Hi, we need a new AC servo motor for builders of packaging and assembly machines. One motor drives one axis, and they want it quick off the mark in a tight frame. Plan on 20,000 a year. It should hold 3.05 N m at standstill and 7.91 N m in short bursts, run up to 5,000 rpm and give 1.5 kW there, off a 400 V three-phase drive. Keep rotor inertia under 1 kg cm² and the whole motor under 4.2 kg. It gets bolted to a metal plate about 300 mm square, in air up to 40 °C. Dust, yes; hosing down, no: IP50.

It has to drop into the standard IEC 100 mm flange mounting: 80 mm pilot, four 7 mm holes on a 100 mm circle, and a 16 mm shaft standing out 40 mm with a 5 mm key and an M5 thread in its end. Belts pull sideways at the middle of that shaft end: 680 N up to 1,000 rpm, 390 N at full speed. Allow 150 N along the shaft either way when couplings go on. I want 20,000 hours from the bearings. There's 175 mm behind the flange face and a 100 mm square to live in, except that the cable outlets may stand out on one side, up to 95 mm from the axis.

Customers' cables end in M23 plugs, nine-pin for power and seventeen-pin for feedback. Fitters must be able to turn each outlet by hand from rear to front. The drive reads 1,024 sine and cosine periods a turn plus a serial channel, feeds the sensor 9 V, wants the true position over many turns after a power cut, and has an input for an over-temperature contact. We run a normal motor works with machining, grinding, presses, winding, plastics, painting and assembly, plus suppliers for castings, forgings, extrusions, sintered parts, springs, magnets, electronics and bearings.

---

**1. Full power at full speed sets the heat**

1.5 kW at 5,000 rpm is 1,500 / 524 = 2.86 N m, almost the standstill torque. Nearly the full copper loss therefore meets the full iron loss. Belt pull acts 20 mm in front of the flange face, and the 7.91 N m peak passes through the key, the rotor, the stator's seat and the body joints.

**2. A slim rotor, with its shaft as the output**

The rotor is 37 mm across, with a 51.8 mm stack.

- For equal torque, diameter squared times length stays constant. A 45 mm rotor could be 35 mm long, but the part within the stack, sleeve and shaft included, would go from 0.67 to about 1.0 kg cm², and the shaft's ends, balance rings and bearings add about 0.15. That breaks the limit of 1.
- A 30 mm rotor would need 79 mm of stack. The extra 27 mm breaks the 175 mm length.

The chosen rotor comes to about 0.8 kg cm².

**3. Eight poles and twelve tooth coils**

Each coil goes round one tooth, so a needle winds it in place and the coil heads don't cross. They end 7.5 mm beyond the stack. Overlapping coils would need taller heads at both ends.

- Each coil has 72 turns of 0.6 mm wire, with four coils in series per phase, in star.
- Eight poles at 5,000 rpm give 333 Hz, so the iron is 0.35 mm M270-35A, 148 sheets each for stator and rotor. The rotor's sheets come from the discs out of the stator's bores.
- The magnets are 3 mm NdFeB arcs under a 0.2 mm stainless sleeve, with 0.5 mm of air outside it.
- Twelve teeth and eight poles cog every 15°. Two magnet rows turned 7.5° apart oppose each other's cogging.

The estimate is 3.1 N m at 4.5 A crest, 8.4 N m at 14 A and 330 V at 5,000 rpm, still to be tested.

**4. Heat goes through the housing into the plate**

The aluminium housing is shrunk on the stack with 0.15 mm of interference, and epoxy fills round the coils. At 1.5 kW the estimated loss is 137 W. At 0.75 K/W to the plate and air, the winding reaches 40 + 137 × 0.75 = 143 °C.

Winding insulation is chosen for class H, 180 °C; the slot film's life at that heat is to be tested. A normally closed bimetal switch on two coil heads opens at 160 °C. Rubbing bearing seals would add some 30 W, or 22 K, and trip it, so both bearings have non-contact seals.

**5. An extruded tube between two cast shields**

A single deep casting would need draft along the stator's seat: 1° over 97 mm is 1.7 mm a side, all to be bored away. An extrusion has none, and it brings the four screw channels with it.

- The housing is 6063-T6, with the stator's seat and both spigot bores cut in one chucking. That protects the 0.5 mm air gap.
- The shields are A380 die castings, centred by their spigots. A dowel in a radial slot only sets each one's angle.
- Four M3 × 107 screws enter 6.1 mm of thread in the rear shield. At 2.5 kN each and friction of 0.15 on a 43 mm radius, the joint holds about 65 N m against 7.91. At 115 °C each screw carries about 3.8 kN, 750 MPa in the thread, so they need class 10.9, not in the model yet.
- The housing is notched at its corners, which leaves room for M6 heads on the 100 mm circle.

**6. Front bearing fixed, rear bearing sliding**

The bearing centres are 92.9 mm apart and the belt pulls 35 mm in front of the first.

- Front, 6303: 680 × 127.9 / 92.9 = 936 N. It sits on a lip, bonded, with a bevelled circlip in front.
- Rear, 6202: 680 × 35 / 92.9 = 256 N. At 35 mm outside it passes through the 38 mm stator bore with the rotor. A wave spring pushes it forward with about 100 N, and an O-ring keeps its outer ring from creeping.

The shaft is C45. At the front bearing, 680 N × 35 mm on a 17 mm section gives 49 MPa. The key carries 7.91 / 0.008 = 990 N, 20 MPa on its 25 × 2 mm flank against some 100 allowed.

**7. Two outlets side by side**

One behind the other, two 25.7 mm connector flanges would push the rear mouth to about 184 mm. Side by side, 38 mm apart, they share one pad on the 32 mm long rear shield.

Each bought M23 elbow turns on a friction ring that slips at 3 N m. The elbow overhangs its flange's screws, so the flange is screwed on first and the wired elbow pressed in.

**8. Position sensor and wiring in the rear chamber**

A bought optical multi-turn encoder seats on a 1:3 cone in the shaft, and a spring plate holds its body against turning. A ring-shaped board links the 24 coil ends and carries the power socket.

Power, switch and encoder each have a keyed plug. PTFE leads run round the encoder, power on one half and signals on the other, with about 10 mm to spare for the swivels. Earth has its own M4 screw.

**Making, at 20,000 a year**

- Die cast, then machined: both shields and the rear cover
- Extruded, sawn and bored: housing
- Stamped: stator and rotor sheets
- Moulded in PPS-GF40: end insulators, switch holder
- Cut from film and folded: slot liners
- Turned: shaft (then ground), balance rings
- Cut from tube: magnet sleeve
- Headed, rolled and hardened: tie screws
- Etched: connection board
- Die cut: labels
- Bought: magnets, bearings, circlip, springs, seals, encoder, connectors, plugs, thermal switch, pins, key and small screws

**Assembly**

1. Bond the stator stack, fit liners, insulators and terminal pins, and wind it. Add the board, power socket and switch holder.
2. Press the key pins into the housing, heat it to 180 °C, drop the stator in and pot it.
3. Press balance ring, rotor stack and second ring on the shaft. Glue on magnets and sleeve, balance, and press on the rear bearing.
4. Fit front bearing and circlip in the front shield, then the rotor.
5. Close the rear end, guide the rotor in from the front and tighten the tie screws.
6. Screw on the connector flanges, feed the plugs through and press in the elbows.
7. Fit earth lead, plugs and encoder, then the cover, key and labels.

For service, four screws free the cover and open the encoder and every plug.

**Check against the brief**

- Standstill and peak torque, 1.5 kW at 5,000 rpm, on the 300 mm plate in 40 °C air: to be tested. The standstill estimate has under 2% in hand.
- Inertia: met, about 0.8 kg cm².
- Mass: met, 3.7 kg against 4.2.
- Length behind the flange face: met, 158 mm to the connector mouths when they face rearward and 160 at most as they turn; the cover ends at 153.
- Square: met by the body, 89.4 mm. Missed by an outlet turned halfway, which reaches 56 mm sideways from the axis against 50. Before release the buyer must say whether it may pass 6 mm outside the square while it is being turned; if not, the outlets need a new layout, which the model doesn't have. The mouth's rim swings at 36.6 mm, so each swivel would have to stand within 13.4 mm of the axis sideways, not 19. At 26.8 mm apart, a turning elbow's back corner, 15 mm out, would strike its neighbour's side, 13.1 mm out. How far to stagger the two along the motor, within the 175 mm, has to be worked out.
- Outlets: met, 83.7 mm from the axis against 95.
- Flange and shaft end: met, 80 mm pilot, four 7 mm holes on 100 mm, 16 × 40 mm shaft, 5 mm key, M5.
- Belt pull: met. The 49 MPa in the shaft, times 2.5 for notch and press fit, is 123 MPa; C45 bears about 250 in rotating bending.
- Bearing life: fatigue life is met. With a 13.5 kN rating, (13,500 / 537)³ million turns is about 50,000 h at 390 N and 5,000 rpm, and 680 N at 1,000 rpm gives much the same. Grease life is to be tested.
- 150 N along the shaft: met. Pull and spring put 250 N on the 6303, which takes about 3 kN axially; a push leaves 50 N to its 0.01 mm press fit, good for over 1 kN. An inward push above about 100 N overcomes the spring and takes up the front bearing's internal clearance.
- Outlets turned by hand: range met, from 29° past the rear to 226°, with the neighbour facing rearward. The effort, 86 N at the bare mouth, is to be tested.
- M23 plugs and drive signals: met by the bought inserts (9 and 17 pins), encoder (1,024 periods, serial, multi-turn, 9 V) and switch.
- IP50: to be tested. The front relies on a grease-filled gap; the bore ahead of the circlip has room for a 17 × 47 × 7 seal.

Weak spots:

- The housing may reach 115 °C, hence the warning label, and the encoder's chamber about 110 °C. A label doesn't prevent burns, so the instructions packed with every motor, still to be written, must tell machine builders to guard it wherever hands can reach, without shutting off its air. The encoder must be rated above its 110 °C; the model sets no rating yet.
- The thermal switch senses coils of two phases only, and at standstill the third can run hottest. This stays open: it needs a second switch in series, which the model lacks.
- An elbow can't be pulled out of its flange again, and it overhangs the flange's screws, so a connector is hard to change. The buyer must say whether that will do; if not, the snap ring's groove needs a sloped flank.
- The connector pad stands in line with two of the flange bolts, which need a ball-ended key tilted 2 to 3°.

design.py (build123d, millimetres) builds the pieces and their assembly, and ends with product, the parts list, where each made piece names the folder of its shop programs. Its other words: bodies: what moves as one, the first standing still; joins: how the copies of a body hold; joints: a tree, each at 0 in the pose drawn; lifted: off the floor for this move; stops: copies that meet at the end of a range; cables: drawn only; order: each copy with the way it comes from, and how far; show: about six seconds of the product at work; stands: false if it is held, hung or bolted down; mounted: what a wall, door or bench holds; in_place: wound, tied or threaded where it sits; carries: the load of its use; yearly: how many are made in a year; spec: the ratings, loads, sizes and flows of such a product; drives: what moves each axis; tools: tool points with their payload. Part 1 of 2:

FILE: design.py
"""Brushless AC servo motor, 100 mm frame, 3.05 N m, 5,000 rpm, with absolute encoder and two swivelling M23 connectors.

The motor's pieces are drawn about Z, which runs rearward from the flange face; +X is the connector side.
"""
import math

from build123d import *


# Shop allowances
STOCK = 0.5  # on the machined faces of die castings
LEAD_IN, PIN_DRAFT = 0.5, 3.5
PITCH, TAP_LEAD = {3: 0.5, 4: 0.7, 5: 0.8}, 3  # coarse threads; pitches at a tap's tip that cut no full thread
SPARE_THREAD, COUNTERSINK = 1, 0.3  # full thread beyond a screw's tip; lead-in of tapped and reamed holes
PIN_D, PIN_FIT = 3, 0.02  # ISO 2338 pins, pressed into reamed holes
CAP_HEADS, SOCKET_DEPTH = {3: (5.5, 2.5), 4: (7, 3)}, 0.55  # ISO 4762: head and key by thread; depth in diameters

# Flange, IEC 72-1 FF100
FLANGE, FLANGE_R, FLANGE_T, FLANGE_DRAFT = 88.2, 6.5, 9.9, 1.5
BOLT_CIRCLE, BOLT_HOLE = 100, 7
PILOT_D, PILOT_H, PILOT_BORE = 80, 2.8, 72.6
TIE_CIRCLE, TIE_ANGLE, TIE_HOLE, TIE_L = 94, 60, 3.4, 107
TIE_SHANK, TIE_ROLLED = 2.7, 16
NOTCH_R, NOTCH_DEPTH, NOTCH_DRAFT, NOTCH_BLEND = 4, 6, 3, 0.8
DOWEL_ANGLE, DOWEL_L, DOWEL_IN, DOWEL_CHANNEL = 30, 12, 5, 3.2  # one pin clocks each shield on the housing
DOWEL_SLOT = 4  # its extruded channel is a radial slot, so that the spigot alone centres the shield
BOSS_D, LEDGE_D, LEDGE_Z = 52.6, 59, 5.5
PAD_W, PAD_Z, STEP_Z = 19, 0.3, -2.2
POCKET_Z, CAST_WALL, CORE_DRAFT = 19, 3, 2.5
RELIEF_DEPTH, FLANGE_CORES = 3.8, [(4.5, 7, 46.3, (122, 212, 302)), (3.6, 7, 46, (36.5,))]  # cored holes: size, depth, radius, angles
EJECTOR_D, EJECTOR_AT, EJECTOR_PITCH = 4.6, 32.4, 10.4
TIE_X, TIE_Y = (TIE_CIRCLE / 2 * f(math.radians(TIE_ANGLE)) for f in (math.cos, math.sin))
AXIS_HEIGHT = TIE_Y + NOTCH_R

# Bearings: 6303 bonded and wedged in front, 6202 sliding in an O-ring behind
FRONT_BORE, FRONT_OD, FRONT_W, FRONT_Z = 17, 47, 14, 8
FRONT_INNER_OD, FRONT_SEAL_OD = 24.4, 36
LIP_D, LIP_T = 41, 2.5
CLIP_D, CLIP_BORE, CLIP_T, CLIP_ANGLE = 49, 42.7, 1.75, 28
CLIP_SQUEEZE = 0.5  # its bevel is drawn so much further out than the groove lets it spring
CLIP_BEVEL, CLIP_GROOVE_D, CLIP_GROOVE_W, CLIP_RELIEF = 15, 50, 1.5, 0.15  # the clip wedges on the groove's flank and takes up 0.3 of end play
REAR_BORE, REAR_OD, REAR_W, REAR_INNER_OD, REAR_Z = 15, 35, 11, 21.4, 102.4
FRONT_SEAT_D, REAR_SEAT_D = FRONT_OD + 0.02, REAR_OD + 0.01  # room for retaining compound; a sliding fit
CREEP_RING, CREEP_GLAND = 34.5, 1.3  # it keeps the warm rear ring from creeping, and drags on it with some 20 N
FRONT_SIZES = (FRONT_BORE, FRONT_INNER_OD, FRONT_OD, FRONT_W, 8.7, 1)  # with ball and corner radius
REAR_SIZES = (REAR_BORE, REAR_INNER_OD, REAR_OD, REAR_W, 6, 0.6)
SPRING_OD, SPRING_ID, SPRING_T, SPRING_ROOM, SPRING_SQUEEZE = 34.6, 27.8, 0.46, 2, 0.3

# Stator housing
HOUSING, HOUSING_L, ARM, TUBE_D = 88, 97, 56, 84
CROWN, GROOVE_FROM, GROOVE_TO, RIDGE_FROM, GROOVE_DEPTH = 10, 14.5, 16.7, 18.5, 3
RAW_BORE, SPIGOT_D, SPIGOT_TIP_D, SPIGOT_L, SPIGOT_PLAY = 76, 79, 76.8, 5, 0.04
FRONT_BORE_L, REAR_BORE_L, TIE_CHANNEL = 14, 18, 3.8
KEY_PIN_L, KEY_PIN_AT, KEY_PIN_Z = 6, 37.7, (40, 82)  # under the rating plate; they clock the stator and key its iron
CORD, GLAND_W, GLAND_DEPTH, GLAND_AT = 1.5, 2, 1.15, 1.5  # O-ring grooves
HOUSING_END = FLANGE_T + HOUSING_L

# Rear shield
SHIELD_L, SHIELD_DRAFT, LOBE_DRAFT, LOBE_SHORT, PAD_HALF = 32, 2.5, 5, 18, 35
CHAMBER_D, COVER_BORE, COVER_BORE_L, WEB_T = 72.2, 73, 5.5, 3
HUB_D, HUB_HOLE, HUB_FLOOR = 43, 24, 3
WINDOW_PLAY, WINDOW_R, WINDOW_DRAFT = 0.5, 1.8, 3  # round the stator's two sockets
WIRE_SLOT_L, WIRE_SLOT_W, WIRE_SLOT_DEPTH = 17, 11.4, 24
FRONT_CORES = [(4.5, 13, 42.8, (64.2, 154.2, 244.2)), (3.4, 10, 42.1, (-40, 40, 76, 106, 163, 197, 256, 286)), (3.6, 7, 42.3, (-27, 27))]
BACK_CORES = [(5, 16.5, 42, (66, 156, 246)), (4.2, 7, 42.3, (-29.5, 29.5))]
POST_AT, POST_D, POST_TOP, EARTH_ANGLE = 30, 8, 14, 125
COVER_SCREW_AT, COVER_BOSS_D = 41, 8
SCREW_HOLE, SCREW_HOLE_DRAFT, COVER_HOLE_L = 2.9, 1.2, 8  # cored, for thread-rolling screws
PAD_CORE, PAD_CORE_L, PAD_HOLE, PAD_HOLE_L = 2.6, 7, 2.75, 7.5  # cored, then drilled to DIN 7500-2
COVER_SCREW_L, PAD_SCREW_L = 10, 12  # each enters 7
SEAT_FLOOR = REAR_Z + REAR_W + SPRING_ROOM - HOUSING_END
HUB_NOSE = REAR_Z - HOUSING_END
CREEP_Z = HUB_NOSE + REAR_W / 2
SHIELD_END = HOUSING_END + SHIELD_L
TIE_THREAD = NOTCH_DEPTH + TIE_L - HOUSING_END + SPARE_THREAD
PLATE_THREAD, EARTH_THREAD = 6.5, 7.5  # full thread

# Rear cover
COVER_D, COVER_T, COVER_H, DOME_D, DOME_R, COVER_WALL, EAR_D, COVER_HOLE = 79, 3, 14, 69, 4, 2.4, 7.6, 3.7
PRY_W, PRY_H, PRY_AT = 8, 1.2, 37.3  # two notches under the rim take a blade

# Stator: 12 teeth, 72 turns each
TEETH, SHEET, SHEETS, STACK_Z = 12, 0.35, 148, 35
STATOR_D, STATOR_BORE, SHRINK_FIT = 78, 38, 0.15  # the housing, shrunk on at 180 C, grips up to 185 C and runs at 115 C at most
TOOTH_W, TIP_AT, YOKE_AT, SLOT_MOUTH, SLOT_R = 5.8, 20.6, 34, 2.8, 0.5
KEY_SLOT_W, KEY_SLOT_AT = 3.1, 37.4
PEG_AT, PEG_ANGLES, PEG_HOLE, PEG_L = 36.2, (-60, 60), 2.2, 2.5
LINER_T, LINER_FLAP, LINER_OVER = 0.25, 4, 3  # it wraps the coils' inner corners and laps the end insulators
INSULATOR_D, INSULATOR_T, INSULATOR_WALL, INSULATOR_H, SADDLE_H, INSULATOR_LIP = 75, 2.5, 1.3, 7.5, 3.5, 7.4
STANDOFF_AT, STANDOFF_H, STANDOFF_ANGLES = 36.3, 9.5, (45, 135, 255, 315)  # uneven, so that the board fits one way
GUIDE_D, GUIDE_L, GUIDE_HOLE = 1.4, 2.8, 1.6  # the standoffs' tips enter the board before the terminals do
COIL_HEAD, COIL_GAP, WIRE_D = 4, 2.4, 0.6  # the gap is the lane of a 2 mm winding needle
TERMINAL_AT, TERMINAL_PITCH, TERMINAL_D, TERMINAL_L, TERMINAL_IN, TERMINAL_BOSS = 35.5, 5, 1, 7.7, 3.5, 3
BOARD_OD, BOARD_ID, BOARD_T, BOARD_HOLE = 77, 48, 1.6, 1.4
SWITCH_D, SWITCH_H, SWITCH_ANGLE = 7, 3.5, 225  # between the winding's first and last coil, where the board has no tracks
HOLDER_W, HOLDER_R, HOLDER_FLOOR, HOLDER_DRAFT, HOLDER_PLAY = 9.3, 1.7, 1, 0.6, 0.3
POTTING_COVER = 2.5  # over the board

# Plugs and sockets in the encoder's chamber
POWER_PLUG, SWITCH_PLUG, ENCODER_PLUG = (12.4, 5, 13), (5, 5, 10), (11, 4, 6)  # width, thickness, length
PLUG_PLAY, PLUG_KEY, PLUG_BARB, PLUG_GRIP = 0.05, 0.5, 0.4, 6
SOCKET_AT, SOCKET_ANGLE, SOCKET_WALL, SOCKET_TOP, SOCKET_PITCH = 28.2, 180, 1.1, 110.4, 4
SWITCH_SOCKET_L, LEAD_D, SIGNAL_D, SIGNAL_PITCH = 6, 1.8, 0.9, 1.25
LANE_AT, LANE_Z = 31.5, 129.5  # the leads bow out and up round the encoder, which leaves 10 to spare for the swivels
STACK_L = SHEET * SHEETS
STACK_END = STACK_Z + STACK_L
LINER_L = STACK_L + 2 * LINER_OVER
BOARD_Z = STACK_END + STANDOFF_H
HOLDER_Z = STACK_END + SADDLE_H + COIL_HEAD
TOOTH_ANGLE = 360 / TEETH

# Rotor: 8 poles, in two rows that are turned half a cogging pitch apart
POLES, CORE_D, CORE_BORE, CORE_FIT, RIB_W, RIB_H = 8, 30.3, 20, 0.02, 1.4, 0.8
MAGNET_L, MAGNET_GAP, GLUE, SLEEVE_GLUE = 25.4, 1.6, 0.05, 0.1  # a row's bed is stacked to height, 25.9 within 0.2
STACKING_AT, STACKING_HOLE = 12.6, 2
SLEEVE_D, SLEEVE_T, SLEEVE_L, RING_D, RING_T = 37, 0.2, 56, 35.8, 3
MAGNET_D = SLEEVE_D - 2 * (SLEEVE_T + SLEEVE_GLUE)
ROW_TURNS = [side * 90 / math.lcm(TEETH, POLES) for side in (-1, 1)]

# Shaft, with an IEC 72-1 end and a DIN 6885 key
SHAFT_D, SHAFT_OUT, TIP_CHAMFER, TIP_THREAD, TIP_THREAD_L, CENTRE_D = 16, 40, 0.8, 5, 12.5, 6.2
KEY_W, KEYWAY_W, KEY_DEPTH, KEY_ANGLE = 5, 4.98, 3, 72  # keyway P9
KEY_L, KEY_BACK, KEY_CUTTER = 25, 6.5, 13
COLLAR_D, NECK_D, STUB_D, SHAFT_END, BEARING_FIT = 23, 19.4, 14, 118, 0.01
TAPER_D, TAPER_END_D, TAPER_L, TAPER_CLEAR, CENTRE_THREAD_L = 9, 6.5, 7.5, 1.5, 8  # encoder's 1:3 cone
GUARD_D = 10  # a 60 degree centre in the cone's mouth keeps the tailstock off it

# Encoder
ENCODER_D, ENCODER_L, ENCODER_HUB, PLATE_T, CENTRE_SCREW_L = 50, 25, 13, 0.3, 35
PLUG_Z = 17
PLATE_Z = HOUSING_END + POST_TOP
ENCODER_Z = PLATE_Z + PLATE_T
CENTRE_SCREW_Z = SHAFT_END - TAPER_L - TAPER_CLEAR - CENTRE_THREAD_L + SPARE_THREAD + CENTRE_SCREW_L

# M23 angled receptacles
CONNECTOR_Y, CONNECTOR_Z = 19, 16.2
BASE, BASE_T, BASE_HOLES, BASE_CONE, BASE_H = 25.7, 5, 19.8, 10, 12.2
ELBOW_D, BARREL_D, BARREL_Z, BARREL_FROM, BARREL_TO = 26, 25.2, 25.7, -5, 20
HEAD_W, CREST_W, CREST_H, CREST_TO = 19, 10, 14, 12
KNEE_D, KNEE_TO, CAP_W, CAP_H, CAP_R, SEAM_W = 26.2, 1.5, 17.6, 21.6, 7.5, 0.5
MOUTH_D, MOUTH_TO = 23, 35
SWIVEL_D, SWIVEL_PLAY, PASSAGE_D, THROAT_D = 19, 0.1, 13, 16.2  # the leads' plugs pass the flange's throat
SWIVEL_LEAD, SWIVEL_LEAD_ANGLE = 1.4, 20  # it closes the three rings as the elbow is pressed in
SWIVEL_RANGE = [-29, 226]  # from the rear, away from its neighbour; at each end it meets that neighbour
SEAL_BORE, SWIVEL_FOOT, SNAP_Z, SNAP_WIRE, SNAP_ROOM, SWIVEL_SEAL_Z, SWIVEL_CORD = 20, 2.5, 3.9, 0.8, 0.15, 9.8, 1
BRAKE_Z, BRAKE_W, BRAKE_T, BRAKE_GROOVE, BRAKE_SQUEEZE, BRAKE_WAVES = 4.9, 3.6, 0.2, 0.6, 0.15, 18  # friction ring
INSERT_D, INSERT_FROM, INSERT_TO, PIN_TO, CRIMP_L = 19, 15, 24, 32, 3

# Labels: width, length, middle behind the flange face
LABEL_T, LABEL_R = 0.1, 2.5
WARNING_LABEL, SERIAL_LABEL = (20, 34, 75), (38, 17, 31)
RATING_PLATE = (19, 70, 58)

BOTTOM = (Align.CENTER, Align.CENTER, Align.MIN)
TOP = (Align.CENTER, Align.CENTER, Align.MAX)


def tan(degrees):
    return math.tan(math.radians(degrees))


def polar(radius, degrees):
    return radius * math.cos(math.radians(degrees)), radius * math.sin(math.radians(degrees))


def outline(corners, plane=Plane.XY):
    """A sketch through corners (u, v) or (u, v, corner radius)."""
    with BuildSketch(plane) as sketch:
        Polygon(*[c[:2] for c in corners], align=None)
        for u, v, radius in (c for c in corners if len(c) == 3):
            fillet(sketch.vertices().sort_by_distance((u, v, 0))[0], radius)
    return sketch.sketch


def section(corners):
    """A half section (radius, z) to revolve about Z."""
    return outline(corners, Plane.XZ)


def ring(inner_d, outer_d, z0, z1):
    return section([(inner_d / 2, z0), (outer_d / 2, z0), (outer_d / 2, z1), (inner_d / 2, z1)])


def spigot(d, root, way):
    """The turned outline of a spigot with its O-ring groove, from its root to its tip."""
    r = (d - SPIGOT_PLAY) / 2
    steps = [(r, 0), (r, GLAND_AT), (d / 2 - GLAND_DEPTH, GLAND_AT), (d / 2 - GLAND_DEPTH, GLAND_AT + GLAND_W), (r, GLAND_AT + GLAND_W),
             (r, SPIGOT_L - LEAD_IN), (r - LEAD_IN, SPIGOT_L)]
    return [(radius, root + way * z) for radius, z in steps]


def tap_drill(d):
    return {3: 2.5, 4: 3.3, 5: 4.2}[d]


def tapped_depth(d, thread):
    """How far the tap's tip goes for that length of full thread."""
    return thread + TAP_LEAD * PITCH[d]


def drilled_depth(d, thread):
    """Depth of the tap drill's full diameter."""
    return tapped_depth(d, thread) + 1.6 * PITCH[d]


def blind_hole(steps, countersink=0):
    """A hole from z = 0 down through steps (diameter, depth), with its drill point."""
    mouth, (d, depth) = steps[0][0] / 2, steps[-1]
    tops = [countersink, *(z for _, z in steps)]
    wall = [(d / 2, -z) for (d, bottom), top in zip(steps, tops) for z in (top, bottom)]
    with BuildPart() as hole:
        revolve(section([(0, 0), *([(mouth + countersink, 0)] if countersink else []), *wall, (0, -depth - d / 2 / tan(70))]), Axis.Z)
    return hole.part


def tapped_hole(d, thread, countersink=0):
    return blind_hole([(d, tapped_depth(d, thread)), (tap_drill(d), drilled_depth(d, thread))], countersink)


DOWEL_AT = polar(TIE_CIRCLE / 2, DOWEL_ANGLE)
REAMED_D, REAM_DRILL, REAM_RUN = PIN_D - PIN_FIT, 2.8, 0.8


def dowel_hole():
    return blind_hole([(REAMED_D, DOWEL_IN), (REAM_DRILL, DOWEL_IN + REAM_RUN)], COUNTERSINK)


def core_pins(d, depth, radius, angles, z, way):
    """Tapered pins of a die, standing on the plane at z and pointing up or down."""
    with BuildPart() as pins:
        with BuildSketch(Plane.XY.offset(z)), Locations(*[polar(radius, angle) for angle in angles]):
            Circle(d / 2)
        extrude(amount=way * depth, taper=PIN_DRAFT)
    return pins.part


# ---------------------------------------------------------------- front shield

def front_shield_casting():
    top, parting, back = -PILOT_H - STOCK, FLANGE_T + STOCK, POCKET_Z + CAST_WALL
    seat, lip = FRONT_Z + FRONT_W - STOCK, FRONT_Z + FRONT_W + LIP_T
    boss, ledge, rim, slope = BOSS_D / 2, LEDGE_D / 2, PILOT_BORE / 2, tan(CORE_DRAFT)
    bore, skirt = FRONT_OD / 2 - 0.3, SPIGOT_TIP_D / 2 - 0.2
    spigot_end = FLANGE_T + SPIGOT_L + STOCK
    with BuildPart() as pad:
        extrude(outline([(-PAD_W / 2 + 3 * slope, top), (PAD_W / 2 - 3 * slope, top), (PAD_W / 2 + back * slope, back), (-PAD_W / 2 - back * slope, back)], Plane.YZ), PILOT_D / 2, dir=(1, 0, 0))
        revolve(section([(boss - 1, STEP_Z), (ledge - 0.1, STEP_Z, 0.5), (ledge + 0.1, PAD_Z, 0.8), (rim + 1, PAD_Z), (rim + 1, POCKET_Z + 1), (boss - 1, POCKET_Z + 1)]), Axis.Z, mode=Mode.INTERSECT)
        with Locations(*[(EJECTOR_AT, side * EJECTOR_PITCH / 2, PAD_Z) for side in (-1, 1)]):
            Cylinder(EJECTOR_D / 2, 0.3, mode=Mode.SUBTRACT)
    with BuildPart() as pad_core:
        with BuildSketch(Plane.XY.offset(back)) as mouth:
            Circle(rim)
            Circle(ledge - 1.5, mode=Mode.SUBTRACT)
            Rectangle(PILOT_D, PAD_W - 2 * CAST_WALL + 2 * back * slope, align=(Align.MIN, Align.CENTER), mode=Mode.INTERSECT)
            fillet(mouth.vertices(), 2)
        extrude(amount=PAD_Z + CAST_WALL - back, taper=CORE_DRAFT)
    with BuildPart() as notch:
        side, apex = TIE_X + NOTCH_R, TIE_Y - NOTCH_R / tan(22.5)
        extrude(outline([(side, apex, NOTCH_R), (side, FLANGE / 2 - 1, 2), (side + 5, FLANGE / 2 + 4), (side + 5, apex + 20), (side - 20, apex + 20)], Plane.XY.offset(-STOCK)),
                NOTCH_DEPTH + STOCK, taper=NOTCH_DRAFT)
        fillet(notch.faces().sort_by(Axis.Z)[-1].edges(), NOTCH_BLEND)
    with BuildPart() as casting:
        with BuildSketch(Plane.XY.offset(parting)):
            grown = parting * tan(FLANGE_DRAFT)
            RectangleRounded(FLANGE + 2 * grown, FLANGE + 2 * grown, FLANGE_R + grown)
        extrude(amount=-parting - STOCK, taper=FLANGE_DRAFT)
        with Locations((0, 0, parting)), PolarLocations(TIE_CIRCLE / 2, 4, TIE_ANGLE):
            Cone(NOTCH_R - 0.2, NOTCH_R, parting - NOTCH_DEPTH, align=TOP)
        Cylinder(rim + 2, 3 * parting, mode=Mode.SUBTRACT)
        revolve(Rot(Z=45) * section([(bore, top), (boss, top), (boss + (LEDGE_Z - top) * slope, LEDGE_Z, 0.8), (ledge, LEDGE_Z, 0.8), (ledge + (POCKET_Z - LEDGE_Z) * slope, POCKET_Z, 1.5),
                         (rim - (POCKET_Z - top) * slope, POCKET_Z, 1.5), (rim, top), (PILOT_D / 2 + 0.4, top), (PILOT_D / 2 + 0.6, 0), (SPIGOT_D / 2 + 0.6, parting),
                         (SPIGOT_D / 2 + 0.4, spigot_end), (skirt, spigot_end), (skirt - 0.3, back, 1.5), (boss, back, 0.8), (boss - 0.2, lip, 0.8), (LIP_D / 2, lip),
                         (LIP_D / 2 + 0.3, seat), (bore - (seat - top) * tan(1.5), seat)]), Axis.Z)
        with PolarLocations(0, 4, 45):
            add(pad.part)
            add(pad_core.part, mode=Mode.SUBTRACT)
        with PolarLocations(0, 4):
            add(notch.part, mode=Mode.SUBTRACT)
        with Locations((0, 0, parting)), PolarLocations(BOLT_CIRCLE / 2, 4, 45):
            Cone(BOLT_HOLE / 2 - 0.3, BOLT_HOLE / 2 - 0.3 - (parting + STOCK) * tan(3), parting + STOCK, align=TOP, mode=Mode.SUBTRACT)
        # The flange is cored out under the housing
        root, tube, foot = SPIGOT_D / 2 + 0.6, TUBE_D / 2, parting - RELIEF_DEPTH
        revolve(section([(root, parting), (root + 0.2, foot, 0.7), (tube - 0.2, foot, 0.7), (tube, parting)]), Axis.Z, mode=Mode.SUBTRACT)
        for cores in FLANGE_CORES:
            add(core_pins(*cores, parting, -1), mode=Mode.SUBTRACT)
    return casting.part


def clip_flank(radius):
    """Where the sloping flank of the circlip's groove lies along the axis."""
    return FRONT_Z + CLIP_RELIEF - CLIP_GROOVE_W - (CLIP_GROOVE_D / 2 - radius) * tan(CLIP_BEVEL)


def make_front_shield():
    far, top, seat, bore, groove = BOLT_CIRCLE, -PILOT_H, FRONT_Z + FRONT_W, FRONT_SEAT_D / 2, CLIP_GROOVE_D / 2
    tip = FLANGE_T + SPIGOT_L
    with BuildPart() as shield:
        add(front_shield_casting())
        # Face, pilot, seal and bearing bore, circlip groove
        revolve(section([(0, top - 1), (far, top - 1), (far, 0), (PILOT_D / 2, 0), (PILOT_D / 2, top + LEAD_IN), (PILOT_D / 2 - LEAD_IN, top), (bore + 0.8, top), (bore, top + 0.8),
                         (bore, seat), (0, seat)]), Axis.Z, mode=Mode.SUBTRACT)
        revolve(section([(bore - 1, clip_flank(bore - 1)), (groove, clip_flank(groove)), (groove, FRONT_Z + CLIP_RELIEF), (bore - 1, FRONT_Z + CLIP_RELIEF)]), Axis.Z, mode=Mode.SUBTRACT)
        # Back face and spigot
        revolve(section([(far, FLANGE_T), *spigot(SPIGOT_D, FLANGE_T, 1), (SPIGOT_TIP_D / 2, tip), (SPIGOT_TIP_D / 2, tip + 1), (far, tip + 1)]), Axis.Z, mode=Mode.SUBTRACT)
        with PolarLocations(BOLT_CIRCLE / 2, 4, 45):
            Hole(BOLT_HOLE / 2)
        with PolarLocations(TIE_CIRCLE / 2, 4, TIE_ANGLE):
            Hole(TIE_HOLE / 2)
        with Locations((*DOWEL_AT, FLANGE_T)):
            add(dowel_hole(), mode=Mode.SUBTRACT)
    return shield.part


# ---------------------------------------------------------------- stator housing

def housing_profile():
    high, low = HOUSING / 2, HOUSING / 2 - GROOVE_DEPTH
    root = math.sqrt((TUBE_D / 2) ** 2 - (ARM / 2) ** 2)
    half = [(ARM / 2, root - 2), (ARM / 2, high, 1), (RIDGE_FROM, high, 1), (GROOVE_TO, low, 0.8), (GROOVE_FROM, low, 1.5), (CROWN, high, 1.5)]
    with BuildSketch() as profile:
        Circle(TUBE_D / 2)
        with PolarLocations(0, 4):
            add(outline(half + [(-c[0], *c[1:]) for c in reversed(half)]))
        fillet([v for v in profile.vertices() if abs(math.hypot(v.X, v.Y) - TUBE_D / 2) < 0.01 and min(abs(v.X), abs(v.Y)) > ARM / 2 - 0.1], 1.5)
        Circle(RAW_BORE / 2, mode=Mode.SUBTRACT)
        with PolarLocations(TIE_CIRCLE / 2, 4, TIE_ANGLE):
            Circle(TIE_CHANNEL / 2, mode=Mode.SUBTRACT)
        with Locations(DOWEL_AT):
            SlotOverall(DOWEL_SLOT, DOWEL_CHANNEL, rotation=DOWEL_ANGLE, mode=Mode.SUBTRACT)
    return profile.sketch


def make_stator_housing():
    mouth, seat, shoulder, rear = SPIGOT_D / 2, STATOR_D / 2, STACK_Z - FLANGE_T, HOUSING_L - REAR_BORE_L
    with BuildPart() as housing:
        extrude(housing_profile(), HOUSING_L)
        # Spigot bores and the stator's seat
        revolve(section([(0, 0), (mouth + LEAD_IN, 0), (mouth, LEAD_IN), (mouth, FRONT_BORE_L), (0, FRONT_BORE_L)]), Axis.Z, mode=Mode.SUBTRACT)
        revolve(section([(0, shoulder), (seat, shoulder), (seat, rear - 1), (mouth, rear), (mouth, HOUSING_L - LEAD_IN), (mouth + LEAD_IN, HOUSING_L), (0, HOUSING_L)]), Axis.Z, mode=Mode.SUBTRACT)
        # Holes for the key pins
        with BuildSketch(Plane.YZ), Locations(*[(0, z - FLANGE_T) for z in KEY_PIN_Z]):
            Circle(REAMED_D / 2)
        extrude(amount=-HOUSING, mode=Mode.SUBTRACT)
    return housing.part


# ---------------------------------------------------------------- rear shield and cover

def shield_chamber():
    """The encoder's room, as the die's core forms it."""
    floor, end = WEB_T - STOCK, SHIELD_L + STOCK
    with BuildPart() as chamber:
        revolve(section([(0, floor), (CHAMBER_D / 2 - (end - floor) * tan(2), floor, 1.5), (CHAMBER_D / 2, end), (0, end)]), Axis.Z)
    return chamber.part


POWER_SOCKET, SWITCH_SOCKET = (Rot(Z=angle) * Pos(X=SOCKET_AT) * Rot(Z=90) for angle in (SOCKET_ANGLE, SWITCH_ANGLE))
POWER_SOCKET_SIZE, SWITCH_SOCKET_SIZE = ([side + 2 * SOCKET_WALL for side in plug[:2]] for plug in (POWER_PLUG, SWITCH_PLUG))
HOLDER_L = SOCKET_TOP - HOLDER_Z
HOLDER_TOP_W = HOLDER_W + 2 * HOLDER_L * tan(HOLDER_DRAFT)


def socket_window(width, thick):
    """The way through the rear shield's web for one of the stator's sockets."""
    with BuildPart() as window:
        with BuildSketch(Plane.XY.offset(-STOCK)):
            RectangleRounded(width + 2 * WINDOW_PLAY, thick + 2 * WINDOW_PLAY, WINDOW_R)
        extrude(amount=2 * WEB_T, taper=-WINDOW_DRAFT)
    return window.part


def rear_shield_casting():
    parting, end, floor = -STOCK, SHIELD_L + STOCK, WEB_T - STOCK
    tip, nose, hub, seat = -SPIGOT_L - STOCK, HUB_NOSE - STOCK, HUB_D / 2, REAR_OD / 2 - 0.3
    length, less, side = end - parting, (end - parting) * tan(SHIELD_DRAFT), (end - parting) * tan(LOBE_DRAFT)
    with BuildPart() as lobe:
        loft([outline([(ARM / 2 - s, 20), (ARM / 2 - s, HOUSING / 2 - t, 2), (s - LOBE_SHORT, HOUSING / 2 - t, 2), (s - LOBE_SHORT, 20)], Plane.XY.offset(z))
              for z, t, s in ((parting, 0, 0), (end, less, side))], ruled=True)
    with BuildPart() as post:
        with BuildSketch(Plane.XY.offset(floor - 0.5)):
            with Locations((POST_AT, 0)):
                Circle(POST_D / 2 + 0.5)
                Rectangle(POST_D - 1, CAST_WALL + 2, align=(Align.MIN, Align.CENTER))
        extrude(amount=POST_TOP + STOCK - floor + 0.5, taper=CORE_DRAFT)
    with BuildPart() as casting:
        with Locations((0, 0, parting)):
            Cone(TUBE_D / 2, TUBE_D / 2 - less, length, align=BOTTOM)
            with PolarLocations(COVER_SCREW_AT, 2, 135, 180):
                Cone(COVER_BOSS_D / 2 + 0.6, COVER_BOSS_D / 2 - 0.3, length, align=BOTTOM)
        with PolarLocations(0, 3, 0, 270):
            add(lobe.part)
        extrude(outline([(-PAD_HALF, parting), (PAD_HALF, parting), (PAD_HALF - less, end), (less - PAD_HALF, end)], Plane.YZ), HOUSING / 2 + STOCK, dir=(1, 0, 0))
        # Encoder chamber, spigot, bearing hub, posts and ways for sockets and leads
        add(shield_chamber(), mode=Mode.SUBTRACT)
        revolve(section([(SPIGOT_D / 2 - 4, parting), (SPIGOT_D / 2 - 3.6, tip), (SPIGOT_D / 2 + 0.4, tip), (SPIGOT_D / 2 + 0.6, parting)]), Axis.Z)
        revolve(section([(0, nose), (hub - 0.3, nose), (hub, parting), (hub, floor), (hub - 0.5, SEAT_FLOOR + HUB_FLOOR, 1.5), (0, SEAT_FLOOR + HUB_FLOOR)]), Axis.Z)
        revolve(section([(0, nose), (seat, nose), (seat - 0.45, SEAT_FLOOR - STOCK), (HUB_HOLE / 2 + 0.3, SEAT_FLOOR - STOCK), (HUB_HOLE / 2, SEAT_FLOOR + HUB_FLOOR), (0, SEAT_FLOOR + HUB_FLOOR)]),
                Axis.Z, mode=Mode.SUBTRACT)
        with Locations(*[Rot(Z=angle) for angle in (90, -90, EARTH_ANGLE)]):
            add(post.part)
        for place, size in ((POWER_SOCKET, POWER_SOCKET_SIZE), (SWITCH_SOCKET, (HOLDER_TOP_W, HOLDER_TOP_W))):
            with Locations(place):
                add(socket_window(*size), mode=Mode.SUBTRACT)
        add(slide_cores(), mode=Mode.SUBTRACT)
        # Cored holes that lighten the lobes and the pad, and those for the cover's screws
        for cores in FRONT_CORES:
            add(core_pins(*cores, parting, 1), mode=Mode.SUBTRACT)
        for cores in BACK_CORES:
            add(core_pins(*cores, end, -1), mode=Mode.SUBTRACT)
        with BuildSketch(Plane.XY.offset(end)), PolarLocations(COVER_SCREW_AT, 4, 45):
            Circle(SCREW_HOLE / 2)
        extrude(amount=-COVER_HOLE_L - STOCK, taper=SCREW_HOLE_DRAFT, mode=Mode.SUBTRACT)
    return casting.part


PAD_SCREWS = [(side * CONNECTOR_Y + dy, CONNECTOR_Z + dz) for side in (-1, 1) for dy in (-BASE_HOLES / 2, BASE_HOLES / 2) for dz in (-BASE_HOLES / 2, BASE_HOLES / 2)]


def slide_cores():
    """What the die's slide forms in the connector pad: two slots that the leads' plugs pass, and the leads of the screws' holes."""
    pad = Plane.YZ.offset(HOUSING / 2 + STOCK)
    with BuildPart() as cores:
        with BuildSketch(pad), Locations(*[(side * CONNECTOR_Y, CONNECTOR_Z) for side in (-1, 1)]):
            SlotOverall(WIRE_SLOT_L, WIRE_SLOT_W)
        extrude(amount=-WIRE_SLOT_DEPTH, taper=CORE_DRAFT)
        with BuildSketch(pad), Locations(*PAD_SCREWS):
            Circle(PAD_CORE / 2)
        extrude(amount=-PAD_CORE_L, taper=SCREW_HOLE_DRAFT)
    return cores.part


def make_rear_shield():
    far, seat, bore = BOLT_CIRCLE, REAR_SEAT_D / 2, COVER_BORE / 2
    with BuildPart() as shield:
        add(rear_shield_casting())
        # Front face, spigot and bearing seat
        revolve(section([(far, 0), *spigot(SPIGOT_D, 0, -1), (HUB_D / 2 + 5, -SPIGOT_L), (HUB_D / 2 + 5, -SPIGOT_L - 1), (far, -SPIGOT_L - 1)]), Axis.Z, mode=Mode.SUBTRACT)
        revolve(section([(0, HUB_NOSE - 1), (HUB_D / 2 + 1, HUB_NOSE - 1), (HUB_D / 2 + 1, HUB_NOSE), (seat + LEAD_IN, HUB_NOSE), (seat, HUB_NOSE + LEAD_IN), (seat, SEAT_FLOOR), (0, SEAT_FLOOR)]),
                Axis.Z, mode=Mode.SUBTRACT)
        revolve(ring(REAR_OD - 1, REAR_SEAT_D + 2 * CREEP_GLAND, CREEP_Z - GLAND_W / 2, CREEP_Z + GLAND_W / 2), Axis.Z, mode=Mode.SUBTRACT)
        # Back face and the cover's bore
        revolve(section([(0, SHIELD_L - COVER_BORE_L), (bore, SHIELD_L - COVER_BORE_L), (bore, SHIELD_L - LEAD_IN), (bore + LEAD_IN, SHIELD_L), (far, SHIELD_L), (far, SHIELD_L + 1), (0, SHIELD_L + 1)]),
                Axis.Z, mode=Mode.SUBTRACT)
        split(bisect_by=Plane.YZ.offset(HOUSING / 2), keep=Keep.BOTTOM)
        # Spot faces and holes
        with Locations(*[(*polar(POST_AT - 0.5, angle), POST_TOP) for angle in (90, -90, EARTH_ANGLE)]):
            Cylinder(5, 1, align=BOTTOM, mode=Mode.SUBTRACT)
        with Locations((0, 0, POST_TOP)), PolarLocations(POST_AT, 2, 90):
            add(tapped_hole(3, PLATE_THREAD), mode=Mode.SUBTRACT)
        with Locations((*polar(POST_AT, EARTH_ANGLE), POST_TOP)):
            add(tapped_hole(4, EARTH_THREAD), mode=Mode.SUBTRACT)
        with PolarLocations(TIE_CIRCLE / 2, 4, TIE_ANGLE):
            add(tapped_hole(3, TIE_THREAD, COUNTERSINK), rotation=(180, 0, 0), mode=Mode.SUBTRACT)
        with Locations(DOWEL_AT):
            add(dowel_hole(), rotation=(180, 0, 0), mode=Mode.SUBTRACT)
        with Locations(*[Pos(HOUSING / 2, y, z) * Rot(Y=90) for y, z in PAD_SCREWS]):
            add(blind_hole([(PAD_HOLE, PAD_HOLE_L)]), mode=Mode.SUBTRACT)
    return shield.part


def pry_notches():
    with BuildPart() as notches:
        with BuildSketch(Plane.XY.offset(-3 * STOCK)), PolarLocations(PRY_AT + PRY_W / 2, 2):
            RectangleRounded(PRY_W, PRY_W, 1)
        extrude(amount=3 * STOCK + PRY_H, taper=5)
    return notches.part


def rear_cover_casting():
    parting, tip, dome, pilot = -STOCK, -SPIGOT_L - STOCK, DOME_D / 2, COVER_BORE / 2
    crown = dome - (COVER_H - COVER_T) * tan(3)
    with BuildPart() as casting:
        with BuildSketch(Plane.XY.offset(parting)) as rim:
            Circle(COVER_D / 2)
            with PolarLocations(COVER_SCREW_AT, 4, 45):
                Circle(EAR_D / 2)
            fillet([v for v in rim.vertices() if abs(math.hypot(v.X, v.Y) - COVER_D / 2) < 0.01 and min(abs(v.X), abs(v.Y)) > 1], 2)
        extrude(amount=COVER_T - parting, taper=3)
        revolve(section([(0, tip), (pilot + 0.4, tip), (pilot + 0.6, parting, 0.6), (pilot + 1.5, parting), (pilot + 1.5, COVER_T), (dome, COVER_T, 1), (crown, COVER_H, DOME_R), (0, COVER_H)]), Axis.Z)
        revolve(section([(0, tip), (pilot - 3.2, tip), (dome - COVER_WALL + 0.2, COVER_T - 2, 5), (crown - COVER_WALL, COVER_H - COVER_WALL, DOME_R - COVER_WALL), (0, COVER_H - COVER_WALL)]),
                Axis.Z, mode=Mode.SUBTRACT)
        with Locations((0, 0, parting)), PolarLocations(COVER_SCREW_AT, 4, 45):
            Cone(COVER_HOLE / 2 - 0.1, COVER_HOLE / 2 + 0.1, COVER_T - parting, align=BOTTOM, mode=Mode.SUBTRACT)
        add(pry_notches(), mode=Mode.SUBTRACT)
    return casting.part


def make_rear_cover():
    with BuildPart() as cover:
        add(rear_cover_casting())
        revolve(section([(COVER_D, 0), *spigot(COVER_BORE, 0, -1), (0, -SPIGOT_L), (0, -SPIGOT_L - 1), (COVER_D, -SPIGOT_L - 1)]), Axis.Z, mode=Mode.SUBTRACT)
    return cover.part


# ---------------------------------------------------------------- stator

def slot_wall(inset, gap):
    """One side of the slot that lies about +X, inset from the iron: under the tooth's tip from the edge of a middle gap, and along the tooth to the yoke."""
    turn, half = Rot(Z=-TOOTH_ANGLE / 2), math.radians(TOOTH_ANGLE / 2)
    lip = ((TIP_AT + inset) * math.sin(half) - gap / 2) / math.cos(half)
    corners = [(TIP_AT + inset, lip), (TIP_AT + inset, TOOTH_W / 2 + inset), (YOKE_AT - inset, TOOTH_W / 2 + inset)]
    return [tuple((turn * Pos(*c)).position)[:2] for c in corners], ((YOKE_AT - inset) / math.cos(half), 0)


def slot_corners():
    """The outline of that slot, with its mouth running into the bore."""
    (mouth, tip, root), middle = slot_wall(0, SLOT_MOUTH)
    side = [(STATOR_BORE / 2 - 1, mouth[1]), mouth, (*tip, SLOT_R), (*root, SLOT_R)]
    return side + [(*middle, SLOT_R)] + [(c[0], -c[1], *c[2:]) for c in reversed(side)]


def key_slot_corners():
    out = STATOR_D / 2 + 0.4
    return [(-out, -KEY_SLOT_W / 2), (-KEY_SLOT_AT, -KEY_SLOT_W / 2, 0.3), (-KEY_SLOT_AT, KEY_SLOT_W / 2, 0.3), (-out, KEY_SLOT_W / 2)]


PEGS = [polar(PEG_AT, angle) for angle in PEG_ANGLES]
STANDOFFS = [polar(STANDOFF_AT, angle) for angle in STANDOFF_ANGLES]
COIL_ENDS = [(TERMINAL_AT, side * TERMINAL_PITCH / 2) for side in (1, -1)]  # start and finish
TERMINALS = [[tuple((Rot(Z=k * TOOTH_ANGLE) * Pos(*end)).position)[:2] for end in COIL_ENDS] for k in range(TEETH)]
SOCKET_PINS = [tuple((POWER_SOCKET * Pos(X=k * SOCKET_PITCH)).position)[:2] for k in (1, 0, -1)]  # U, V, W


def make_stator_lamination():
    with BuildPart() as lamination:
        with BuildSketch():
            Circle((STATOR_D + SHRINK_FIT) / 2)
            Circle(STATOR_BORE / 2, mode=Mode.SUBTRACT)
            with PolarLocations(0, TEETH, TOOTH_ANGLE / 2):
                add(outline(slot_corners()), mode=Mode.SUBTRACT)
            add(outline(key_slot_corners()), mode=Mode.SUBTRACT)
            with Locations(*PEGS):
                Circle(PEG_HOLE / 2, mode=Mode.SUBTRACT)
        extrude(amount=SHEET)
    return lamination.part


def liner_corners(inset):
    (fold, tip, root), middle = slot_wall(inset, COIL_GAP - 2 * (LINER_T - inset))
    side = [(TIP_AT + SLOT_R + LINER_FLAP, fold[1]), *[(*corner, SLOT_R - inset) for corner in (fold, tip, root)]]
    return side + [(*middle, SLOT_R - inset)] + [(c[0], -c[1], *c[2:]) for c in reversed(side)]


def make_slot_liner():
    """Its two flaps line the slot's mouth while the needle winds, and are then tucked up between the coils."""
    with BuildPart() as liner:
        extrude(outline(liner_corners(0) + liner_corners(LINER_T)[::-1]), LINER_L, dir=(0, 0, 1))
    return liner.part


ARM_W = TOOTH_W + 2 * LINER_T
COIL_FROM, COIL_TO = TIP_AT + SLOT_R, YOKE_AT - SLOT_R


def make_end_insulator():
    """A star of saddles for the coils between a rim and twelve lips, with bosses for the terminals, four standoffs for the board and two pegs for the stack."""
    play = 0.05
    lip_in, lip_out, saddle = STATOR_BORE / 2 + 0.3, TIP_AT - play, TOOTH_W / 2 - play
    rim = (YOKE_AT + play) / math.cos(math.radians(TOOTH_ANGLE / 2))
    terminals = [terminal for pair in TERMINALS for terminal in pair]
    with BuildPart() as tooth:
        extrude(outline([(-saddle, 0), (saddle, 0), (saddle - 0.05, SADDLE_H, 1), (0.05 - saddle, SADDLE_H, 1)], Plane.YZ.offset(TIP_AT - 0.5)), YOKE_AT - TIP_AT + 1, dir=(1, 0, 0))
        with BuildSketch():
            with Locations(((lip_in + lip_out) / 2, 0)):
                RectangleRounded(lip_out - lip_in, INSULATOR_LIP, 0.4)
        extrude(amount=INSULATOR_H, taper=1)
    with BuildPart() as insulator:
        Cone(INSULATOR_D / 2, INSULATOR_D / 2 - 0.05, INSULATOR_T, align=BOTTOM)
        with BuildSketch():
            RegularPolygon(rim + INSULATOR_WALL + 0.3, TEETH, rotation=TOOTH_ANGLE / 2)
        extrude(amount=INSULATOR_H, taper=1)
        with Locations(*terminals):
            Cone(TERMINAL_BOSS / 2, TERMINAL_BOSS / 2 - 0.1, INSULATOR_H, align=BOTTOM)
        with Locations(*STANDOFFS):
            Cone(1.4, 1.25, STANDOFF_H, align=BOTTOM)
        with BuildSketch(Plane.XY.offset(STANDOFF_H)):
            RegularPolygon(rim + STANDOFF_H * tan(1), TEETH, rotation=TOOTH_ANGLE / 2)
        extrude(amount=-STANDOFF_H, taper=1, mode=Mode.SUBTRACT)
        with PolarLocations(0, TEETH):
            add(tooth.part)
        with Locations(*[(*at, STANDOFF_H) for at in STANDOFFS]):
            Cone(GUIDE_D / 2, GUIDE_D / 2 - 0.25, GUIDE_L, align=BOTTOM)
        with Locations(*[(*at, INSULATOR_H) for at in terminals]):
            Cylinder(TERMINAL_D / 2, TERMINAL_IN, align=TOP, mode=Mode.SUBTRACT)
        with Locations(*PEGS):
            Cone(PEG_HOLE / 2 - 0.2, PEG_HOLE / 2 - 0.05, PEG_L, align=TOP)
    return insulator.part


def make_terminal_pin():  # pointed, with a knurled foot that is drawn plain
    r, foot = TERMINAL_D / 2, TERMINAL_D / 2 + 0.04
    with BuildPart() as pin:
        revolve(section([(0, 0), (r, 0), (foot, 0.3), (foot, TERMINAL_IN - 0.3), (r, TERMINAL_IN), (r, TERMINAL_L - 0.5), (0.2, TERMINAL_L), (0, TERMINAL_L)]), Axis.Z)
    return pin.part


def coil_body():
    """The outside of the coil on the tooth at +X, with its two ends wrapped round their terminals; z = 0 is the middle of the stack."""
    top = STACK_L / 2 + INSULATOR_H
    with BuildPart() as body:
        for at in (COIL_FROM, COIL_TO):
            half = at * tan(TOOTH_ANGLE / 2) - COIL_GAP / 2 / math.cos(math.radians(TOOTH_ANGLE / 2))
            with BuildSketch(Plane.YZ.offset(at)):
                RectangleRounded(2 * half, STACK_L + 2 * (SADDLE_H + COIL_HEAD), half / 2)
        loft(ruled=True)
        for x, y in COIL_ENDS:
            with Locations((x, y, top + 0.1)):
                Cylinder(TERMINAL_D / 2 + WIRE_D, 2.5 * WIRE_D, align=BOTTOM)
            with Locations(Pos(x, y, top + 1) * Rot(Y=-110)):
                Cylinder(WIRE_D / 2, 4.5, align=BOTTOM)
    return body.part


def make_coil():  # its turns are drawn as one bundle
    with BuildPart() as coil:
        add(coil_body())
        with BuildSketch(Plane.YZ):
            RectangleRounded(ARM_W, STACK_L + 2 * SADDLE_H, SADDLE_H - LINER_OVER)
        extrude(amount=YOKE_AT, mode=Mode.SUBTRACT)
        with Locations(*COIL_ENDS):
            Hole(TERMINAL_D / 2 + 0.02)
    return coil.part


def board_outline():
    """A ring, with a notch for the thermal switch's holder."""
    with BuildSketch() as sketch:
        Circle(BOARD_OD / 2)
        Circle(BOARD_ID / 2, mode=Mode.SUBTRACT)
        with Locations(SWITCH_SOCKET):
            RectangleRounded(HOLDER_W + 2 * HOLDER_PLAY, HOLDER_W + 2 * HOLDER_PLAY, HOLDER_R, mode=Mode.SUBTRACT)
    return sketch.sketch


def make_connection_board():
    with BuildPart() as board:
        extrude(board_outline(), BOARD_T)
        with Locations(*[terminal for pair in TERMINALS for terminal in pair], *SOCKET_PINS):
            Hole(BOARD_HOLE / 2)
        with Locations(*STANDOFFS):
            Hole(GUIDE_HOLE / 2)
    return board.part


def make_plug(width, thick, length, play=0):
    """A crimp housing with its nose on z = 0, a key along one side and a latch on the other; with play, the pocket that takes it."""
    back = -thick / 2 - play
    with BuildPart() as plug:
        with BuildSketch():
            Rectangle(width + 2 * play, thick + 2 * play)
            with Locations((width / 5, thick / 2)):
                Rectangle(1.2 + 2 * play, 2 * (PLUG_KEY + play))
        extrude(amount=length)
        extrude(outline([(back, 1), (back - PLUG_BARB, 2.5), (back - PLUG_BARB, 3 + play), (back, 3 + play)], Plane.YZ), 1 + play, both=True)
    return plug.part


def socket_body(size, length):
    """A socket's outside, from its mouth on z = 0 down."""
    with BuildPart() as body:
        with BuildSketch():
            RectangleRounded(*size, 0.8)
        extrude(amount=-length)
    return body.part


def make_power_socket():
    length = SOCKET_TOP - BOARD_Z - BOARD_T
    with BuildPart() as socket:
        add(socket_body(POWER_SOCKET_SIZE, length))
        with Locations((0, 0, PLUG_GRIP - POWER_PLUG[2])):
            add(make_plug(*POWER_PLUG, PLUG_PLAY), mode=Mode.SUBTRACT)
        with Locations((0, 0, -length)), GridLocations(SOCKET_PITCH, 0, 3, 1):
            Cylinder(BOARD_HOLE / 2 - 0.15, BOARD_T, align=TOP)
    return socket.part


def make_switch_socket():
    with BuildPart() as socket:
        add(socket_body(SWITCH_SOCKET_SIZE, SWITCH_SOCKET_L))
        with Locations((0, 0, PLUG_GRIP - SWITCH_PLUG[2])):
            add(make_plug(*SWITCH_PLUG, PLUG_PLAY), mode=Mode.SUBTRACT)
    return socket.part


def holder_body():
    with BuildPart() as body:
        with BuildSketch():
            RectangleRounded(HOLDER_W, HOLDER_W, HOLDER_R)
        extrude(amount=HOLDER_L, taper=-HOLDER_DRAFT)
    return body.part


def make_switch_holder():
    """A closed cup on two coil heads. It is the second insulation of the switch and its wires, and opens only behind the rear shield's web."""
    shoulder = HOLDER_L - SWITCH_SOCKET_L
    with BuildPart() as holder:
        add(holder_body())
        with BuildSketch(Plane.XY.offset(HOLDER_FLOOR)):
            Circle(SWITCH_D / 2 + GLUE)
        extrude(amount=shoulder - HOLDER_FLOOR, taper=-HOLDER_DRAFT, mode=Mode.SUBTRACT)
        with BuildSketch(Plane.XY.offset(shoulder)):
            RectangleRounded(*[side + 4 * GLUE for side in SWITCH_SOCKET_SIZE], 0.8)
        extrude(amount=SWITCH_SOCKET_L, taper=-HOLDER_DRAFT, mode=Mode.SUBTRACT)
    return holder.part


def make_thermal_switch():
    with BuildPart() as switch:
        Cylinder(SWITCH_D / 2, SWITCH_H, align=BOTTOM)
        chamfer(switch.edges().sort_by(Axis.Z)[-1], 0.3)
    return switch.part


STACK_MIDDLE = STACK_Z + STACK_L / 2
COIL_PLACES = [Rot(Z=k * TOOTH_ANGLE) * Pos(Z=STACK_MIDDLE) for k in range(TEETH)]
INSULATOR_PLACES = [Pos(Z=STACK_Z) * Rot(X=180), Pos(Z=STACK_END)]
TERMINAL_PLACES = [Pos(*terminal, STACK_END + INSULATOR_H - TERMINAL_IN) for pair in TERMINALS for terminal in pair]

def make_potting():
    """Epoxy, drawn in under vacuum, round both coil heads and along the slots between them. It also soaks the coils and fills round the liners and key pins"""
    front, back, bore, step = STACK_Z - STANDOFF_H, BOARD_Z + BOARD_T + POTTING_COVER, STATOR_BORE / 2, HOUSING_END - REAR_BORE_L
    with BuildPart() as potting:
        revolve(section([(bore + 1, front), (RAW_BORE / 2, front), (RAW_BORE / 2, STACK_Z), (bore, STACK_Z), (bore, front + 1)]), Axis.Z)
        revolve(section([(bore, STACK_END), (STATOR_D / 2, STACK_END), (STATOR_D / 2, step - 1), (SPIGOT_D / 2, step), (SPIGOT_D / 2, back), (bore, back)]), Axis.Z)
        revolve(ring(2 * TIP_AT - 1, INSULATOR_D - 1, STACK_Z - LINER_OVER, STACK_END + LINER_OVER), Axis.Z, mode=Mode.SUBTRACT)
        with BuildSketch(Plane.XY.offset(STACK_Z - LINER_OVER)):
            with PolarLocations((bore + COIL_TO) / 2 + 0.5, TEETH, TOOTH_ANGLE / 2):
                Rectangle(COIL_TO - bore, COIL_GAP - 2 * LINER_T - 0.2)
        extrude(amount=LINER_L)
        with Locations(*INSULATOR_PLACES):
            add(make_end_insulator(), mode=Mode.SUBTRACT)
        with Locations(*COIL_PLACES):
            add(coil_body(), mode=Mode.SUBTRACT)
        with Locations(*TERMINAL_PLACES):
            Cylinder(TERMINAL_D / 2 + 0.1, TERMINAL_L, align=BOTTOM, mode=Mode.SUBTRACT)
        extrude(Pos(Z=BOARD_Z) * board_outline(), BOARD_T, mode=Mode.SUBTRACT)
        with Locations(SWITCH_SOCKET * Pos(Z=HOLDER_Z)):
            add(holder_body(), mode=Mode.SUBTRACT)
        with Locations(POWER_SOCKET * Pos(Z=SOCKET_TOP)):
            add(socket_body(POWER_SOCKET_SIZE, SOCKET_TOP - BOARD_Z), mode=Mode.SUBTRACT)
    return potting.part


# ---------------------------------------------------------------- rotor

RING_Z = [STACK_Z - RING_T, STACK_END]
CORE_SEAT_END = STACK_END + RING_T + 1
KEY_Z = KEY_BACK - SHAFT_OUT
MAGNET_PLACES = [Pos(Z=z) * Rot(Z=turn + k * 360 / POLES) for z, turn in zip((STACK_Z + GLUE, STACK_END - GLUE - MAGNET_L), ROW_TURNS) for k in range(POLES)]
# The front row's sheets lie turned over on the same stacking pins, which sets the skew
ROTOR_SHEET_PLACES = [end * Pos(Z=-(k + 1) * SHEET) * Rot(Z=ROW_TURNS[1]) for end, row in zip(INSULATOR_PLACES, (range(SHEETS // 2), reversed(range(SHEETS // 2)))) for k in row]


def shaft_profile():
    """The shaft's outside (radius, z), from the tip to the encoder's end."""
    end, front, core, rear = SHAFT_D / 2, (FRONT_BORE + BEARING_FIT) / 2, (CORE_BORE + CORE_FIT) / 2, (REAR_BORE + BEARING_FIT) / 2
    collar, neck, stub, shoulder, rear_end = COLLAR_D / 2, NECK_D / 2, STUB_D / 2, FRONT_Z + FRONT_W, REAR_Z + REAR_W
    return [(end - TIP_CHAMFER, -SHAFT_OUT), (end, TIP_CHAMFER - SHAFT_OUT), (end, -PILOT_H), (front, LEAD_IN - PILOT_H), (front, shoulder), (collar - 0.3, shoulder), (collar, shoulder + 0.3),
            (collar, RING_Z[0] - 0.3), (collar - 0.3, RING_Z[0]), (core, RING_Z[0]), (core, CORE_SEAT_END), (neck, CORE_SEAT_END + 1.5), (neck, REAR_Z - 0.3), (neck - 0.3, REAR_Z),
            (rear, REAR_Z), (rear, rear_end), (stub, rear_end + 1), (stub, SHAFT_END - LEAD_IN), (stub - LEAD_IN, SHAFT_END)]


def make_shaft():  # the rotor's seat is knurled, and drawn plain
    floor, run_out, cone_end = SHAFT_D / 2 - KEY_DEPTH, KEY_Z + KEY_L, SHAFT_END - TAPER_L
    with BuildPart() as shaft:
        revolve(section([(0, -SHAFT_OUT), *shaft_profile(), (0, SHAFT_END)]), Axis.Z)
        with Locations(Pos(Z=-SHAFT_OUT) * Rot(X=180)):
            add(tapped_hole(TIP_THREAD, TIP_THREAD_L), mode=Mode.SUBTRACT)
            Cone(0, CENTRE_D / 2, CENTRE_D / 2 / tan(30), align=TOP, mode=Mode.SUBTRACT)
        # Open keyway with a curved run-out
        with BuildSketch(Plane.XZ):
            with Locations((floor + KEY_CUTTER / 2, run_out - SHAFT_OUT / 2)):
                SlotCenterToCenter(SHAFT_OUT, KEY_CUTTER, rotation=90)
        extrude(amount=KEYWAY_W / 2, both=True, mode=Mode.SUBTRACT)
        # Cone and thread for the encoder
        revolve(section([(0, SHAFT_END), (TAPER_D / 2, SHAFT_END), (TAPER_END_D / 2, cone_end), (TAPER_END_D / 2, cone_end - TAPER_CLEAR), (0, cone_end - TAPER_CLEAR)]), Axis.Z, mode=Mode.SUBTRACT)
        with Locations((0, 0, SHAFT_END)):
            Cone(0, GUARD_D / 2, GUARD_D / 2 / tan(30), align=TOP, mode=Mode.SUBTRACT)
        with Locations((0, 0, cone_end - TAPER_CLEAR)):
            add(tapped_hole(4, CENTRE_THREAD_L), mode=Mode.SUBTRACT)
    return shaft.part


def make_key():
    with BuildPart() as key:
        Box(KEY_W, KEY_W, KEY_L, align=(Align.MIN, Align.CENTER, Align.MIN))
        chamfer(key.edges().filter_by(Axis.Z), 0.3)
    return key.part


def rotor_outline():
    with BuildSketch() as sketch:
        Circle(CORE_D / 2)
        with PolarLocations(CORE_D / 2, POLES, 180 / POLES):
            RectangleRounded(2 * RIB_H, RIB_W, 0.3)
    return sketch.sketch


def make_rotor_lamination():
    with BuildPart() as lamination:
        extrude(rotor_outline(), SHEET)
        Hole(CORE_BORE / 2)
        with PolarLocations(STACKING_AT, 2, ROW_TURNS[0]):
            Hole(STACKING_HOLE / 2)
    return lamination.part


def make_magnet():
    apex = MAGNET_GAP / 2 / math.sin(math.pi / POLES)
    with BuildPart() as magnet:
        with BuildSketch():
            Circle(MAGNET_D / 2)
            Circle(CORE_D / 2 + GLUE, mode=Mode.SUBTRACT)
            add(outline([(apex, 0), (apex + MAGNET_D, -MAGNET_D * tan(180 / POLES)), (apex + MAGNET_D, MAGNET_D * tan(180 / POLES))]), mode=Mode.INTERSECT)
        extrude(amount=MAGNET_L)
    return magnet.part


def balance_ring_profile():
    bore, rim = CORE_BORE / 2, RING_D / 2
    return [(bore + LEAD_IN, 0), (rim, 0), (rim, RING_T - LEAD_IN), (rim - LEAD_IN, RING_T), (bore, RING_T), (bore, LEAD_IN)]


def make_balance_ring():
    with BuildPart() as balance_ring:
        revolve(section(balance_ring_profile()), Axis.Z)
    return balance_ring.part


def make_magnet_sleeve():
    with BuildPart() as sleeve:
        revolve(ring(SLEEVE_D - 2 * SLEEVE_T, SLEEVE_D, 0, SLEEVE_L), Axis.Z)
    return sleeve.part


# ---------------------------------------------------------------- bearings and standard parts

def make_bearing_inner(bore, shoulder, outside, width, ball, edge):
    with BuildPart() as inner:
        revolve(section([(bore / 2, 0, edge), (shoulder / 2, 0), (shoulder / 2, width), (bore / 2, width, edge)]), Axis.Z)
        with Locations((0, 0, width / 2)):
            Torus((bore + outside) / 4, ball / 2 + 0.03, mode=Mode.SUBTRACT)
    return inner.part


def make_bearing_outer(bore, shoulder, outside, width, ball, edge, seal):
    """The outer ring with the balls' track and its two seals, which lie a little below the faces."""
    gap, rim = shoulder / 2 + 0.05, seal / 2
    with BuildPart() as outer:
        revolve(section([(gap, 0.4), (rim, 0.4), (rim, 0), (outside / 2, 0, edge), (outside / 2, width, edge), (rim, width), (rim, width - 0.4), (gap, width - 0.4)]), Axis.Z)
        with Locations((0, 0, width / 2)):
            Torus((bore + outside) / 4, ball / 2)
    return outer.part


def make_circlip():
    groove, lug, hole_at, half_gap = CLIP_D / 2, 18.4, 21.2, 19
    with BuildPart() as clip:
        with BuildSketch():
            Circle(groove)
            with Locations((1, 0)):
                Circle(CLIP_BORE / 2, mode=Mode.SUBTRACT)
            with PolarLocations((groove + lug) / 2 - 0.4, 2, -half_gap, 4 * half_gap):
                RectangleRounded(groove - lug - 0.8, 7, 1.8)
            add(outline([(0, 0), polar(2 * groove, 8 - half_gap), polar(2 * groove, half_gap - 8)]), mode=Mode.SUBTRACT)
            with PolarLocations(hole_at, 2, -half_gap, 4 * half_gap):
                Circle(1.25, mode=Mode.SUBTRACT)
        extrude(amount=CLIP_T)
        # Its bevel
        flank = [(radius, clip_flank(radius - CLIP_SQUEEZE) - FRONT_Z + CLIP_T) for radius in (hole_at, groove + 1)]
        revolve(section([*flank, (groove + 1, -1)]), Axis.Z, mode=Mode.SUBTRACT)
    return clip.part


def make_wave_spring():  # three waves, squeezed by 1.8 but drawn only a little into the bearing
    rise = (SPRING_ROOM + SPRING_SQUEEZE - SPRING_T) / 2
    rims = [Edge.make_spline([Vector(*polar(d / 2, a), rise * (1 - math.cos(math.radians(3 * a)))) for a in range(0, 360, 10)], periodic=True) for d in (SPRING_ID, SPRING_OD)]
    with BuildPart() as spring:
        add(Solid.extrude(Face.make_surface_from_curves(*rims), (0, 0, SPRING_T)))
    return spring.part


def make_o_ring(bore, cord=CORD):
    with BuildPart() as o_ring:
        Torus((bore + cord) / 2, cord / 2)
    return o_ring.part


def make_cap_screw(d, length, shank=None, thread=None):
    """A socket head after ISO 4762; a long screw has its shank at the size of the wire that its thread is rolled on."""
    head, key = CAP_HEADS[d]
    waist = [(d / 2, thread - length), (shank / 2, thread + 0.3 - length), (shank / 2, 0)] if shank else [(d / 2, 0)]
    with BuildPart() as screw:
        revolve(section([(0, -length), (0.38 * d, -length), (d / 2, 0.12 * d - length), *waist, (head / 2, 0), (head / 2, 0.9 * d), (0.45 * head, d), (0, d)]), Axis.Z)
        with BuildSketch(Plane.XY.offset(d)):
            RegularPolygon(key / 2, 6, major_radius=False)
        extrude(amount=-SOCKET_DEPTH * d, mode=Mode.SUBTRACT)
    return screw.part


def make_tie_screw():
    return make_cap_screw(3, TIE_L, TIE_SHANK, TIE_ROLLED)


def make_pan_screw(d, length, head, high, point):
    """ISO 7045 and DIN 7500 C."""
    with BuildPart() as screw:
        revolve(section([(0, -length), (d / 2 - point, -length), (d / 2, point - length), (d / 2, 0), (head / 2, 0), (head / 2, high, high / 2), (0, high)]), Axis.Z)
        with BuildSketch(Plane.XY.offset(high)):
            Rectangle(head / 2, head / 8)
            Rectangle(head / 8, head / 2)
        extrude(amount=-0.6 * high, mode=Mode.SUBTRACT)
    return screw.part


def make_pin(length):  # ISO 2338
    with BuildPart() as pin:
        Cylinder(PIN_D / 2, length, align=BOTTOM)
        chamfer(pin.edges().filter_by(GeomType.CIRCLE), PIN_D / 10)
    return pin.part


LUG_T, LUG_L, WASHER_T = 0.8, 9, 0.5
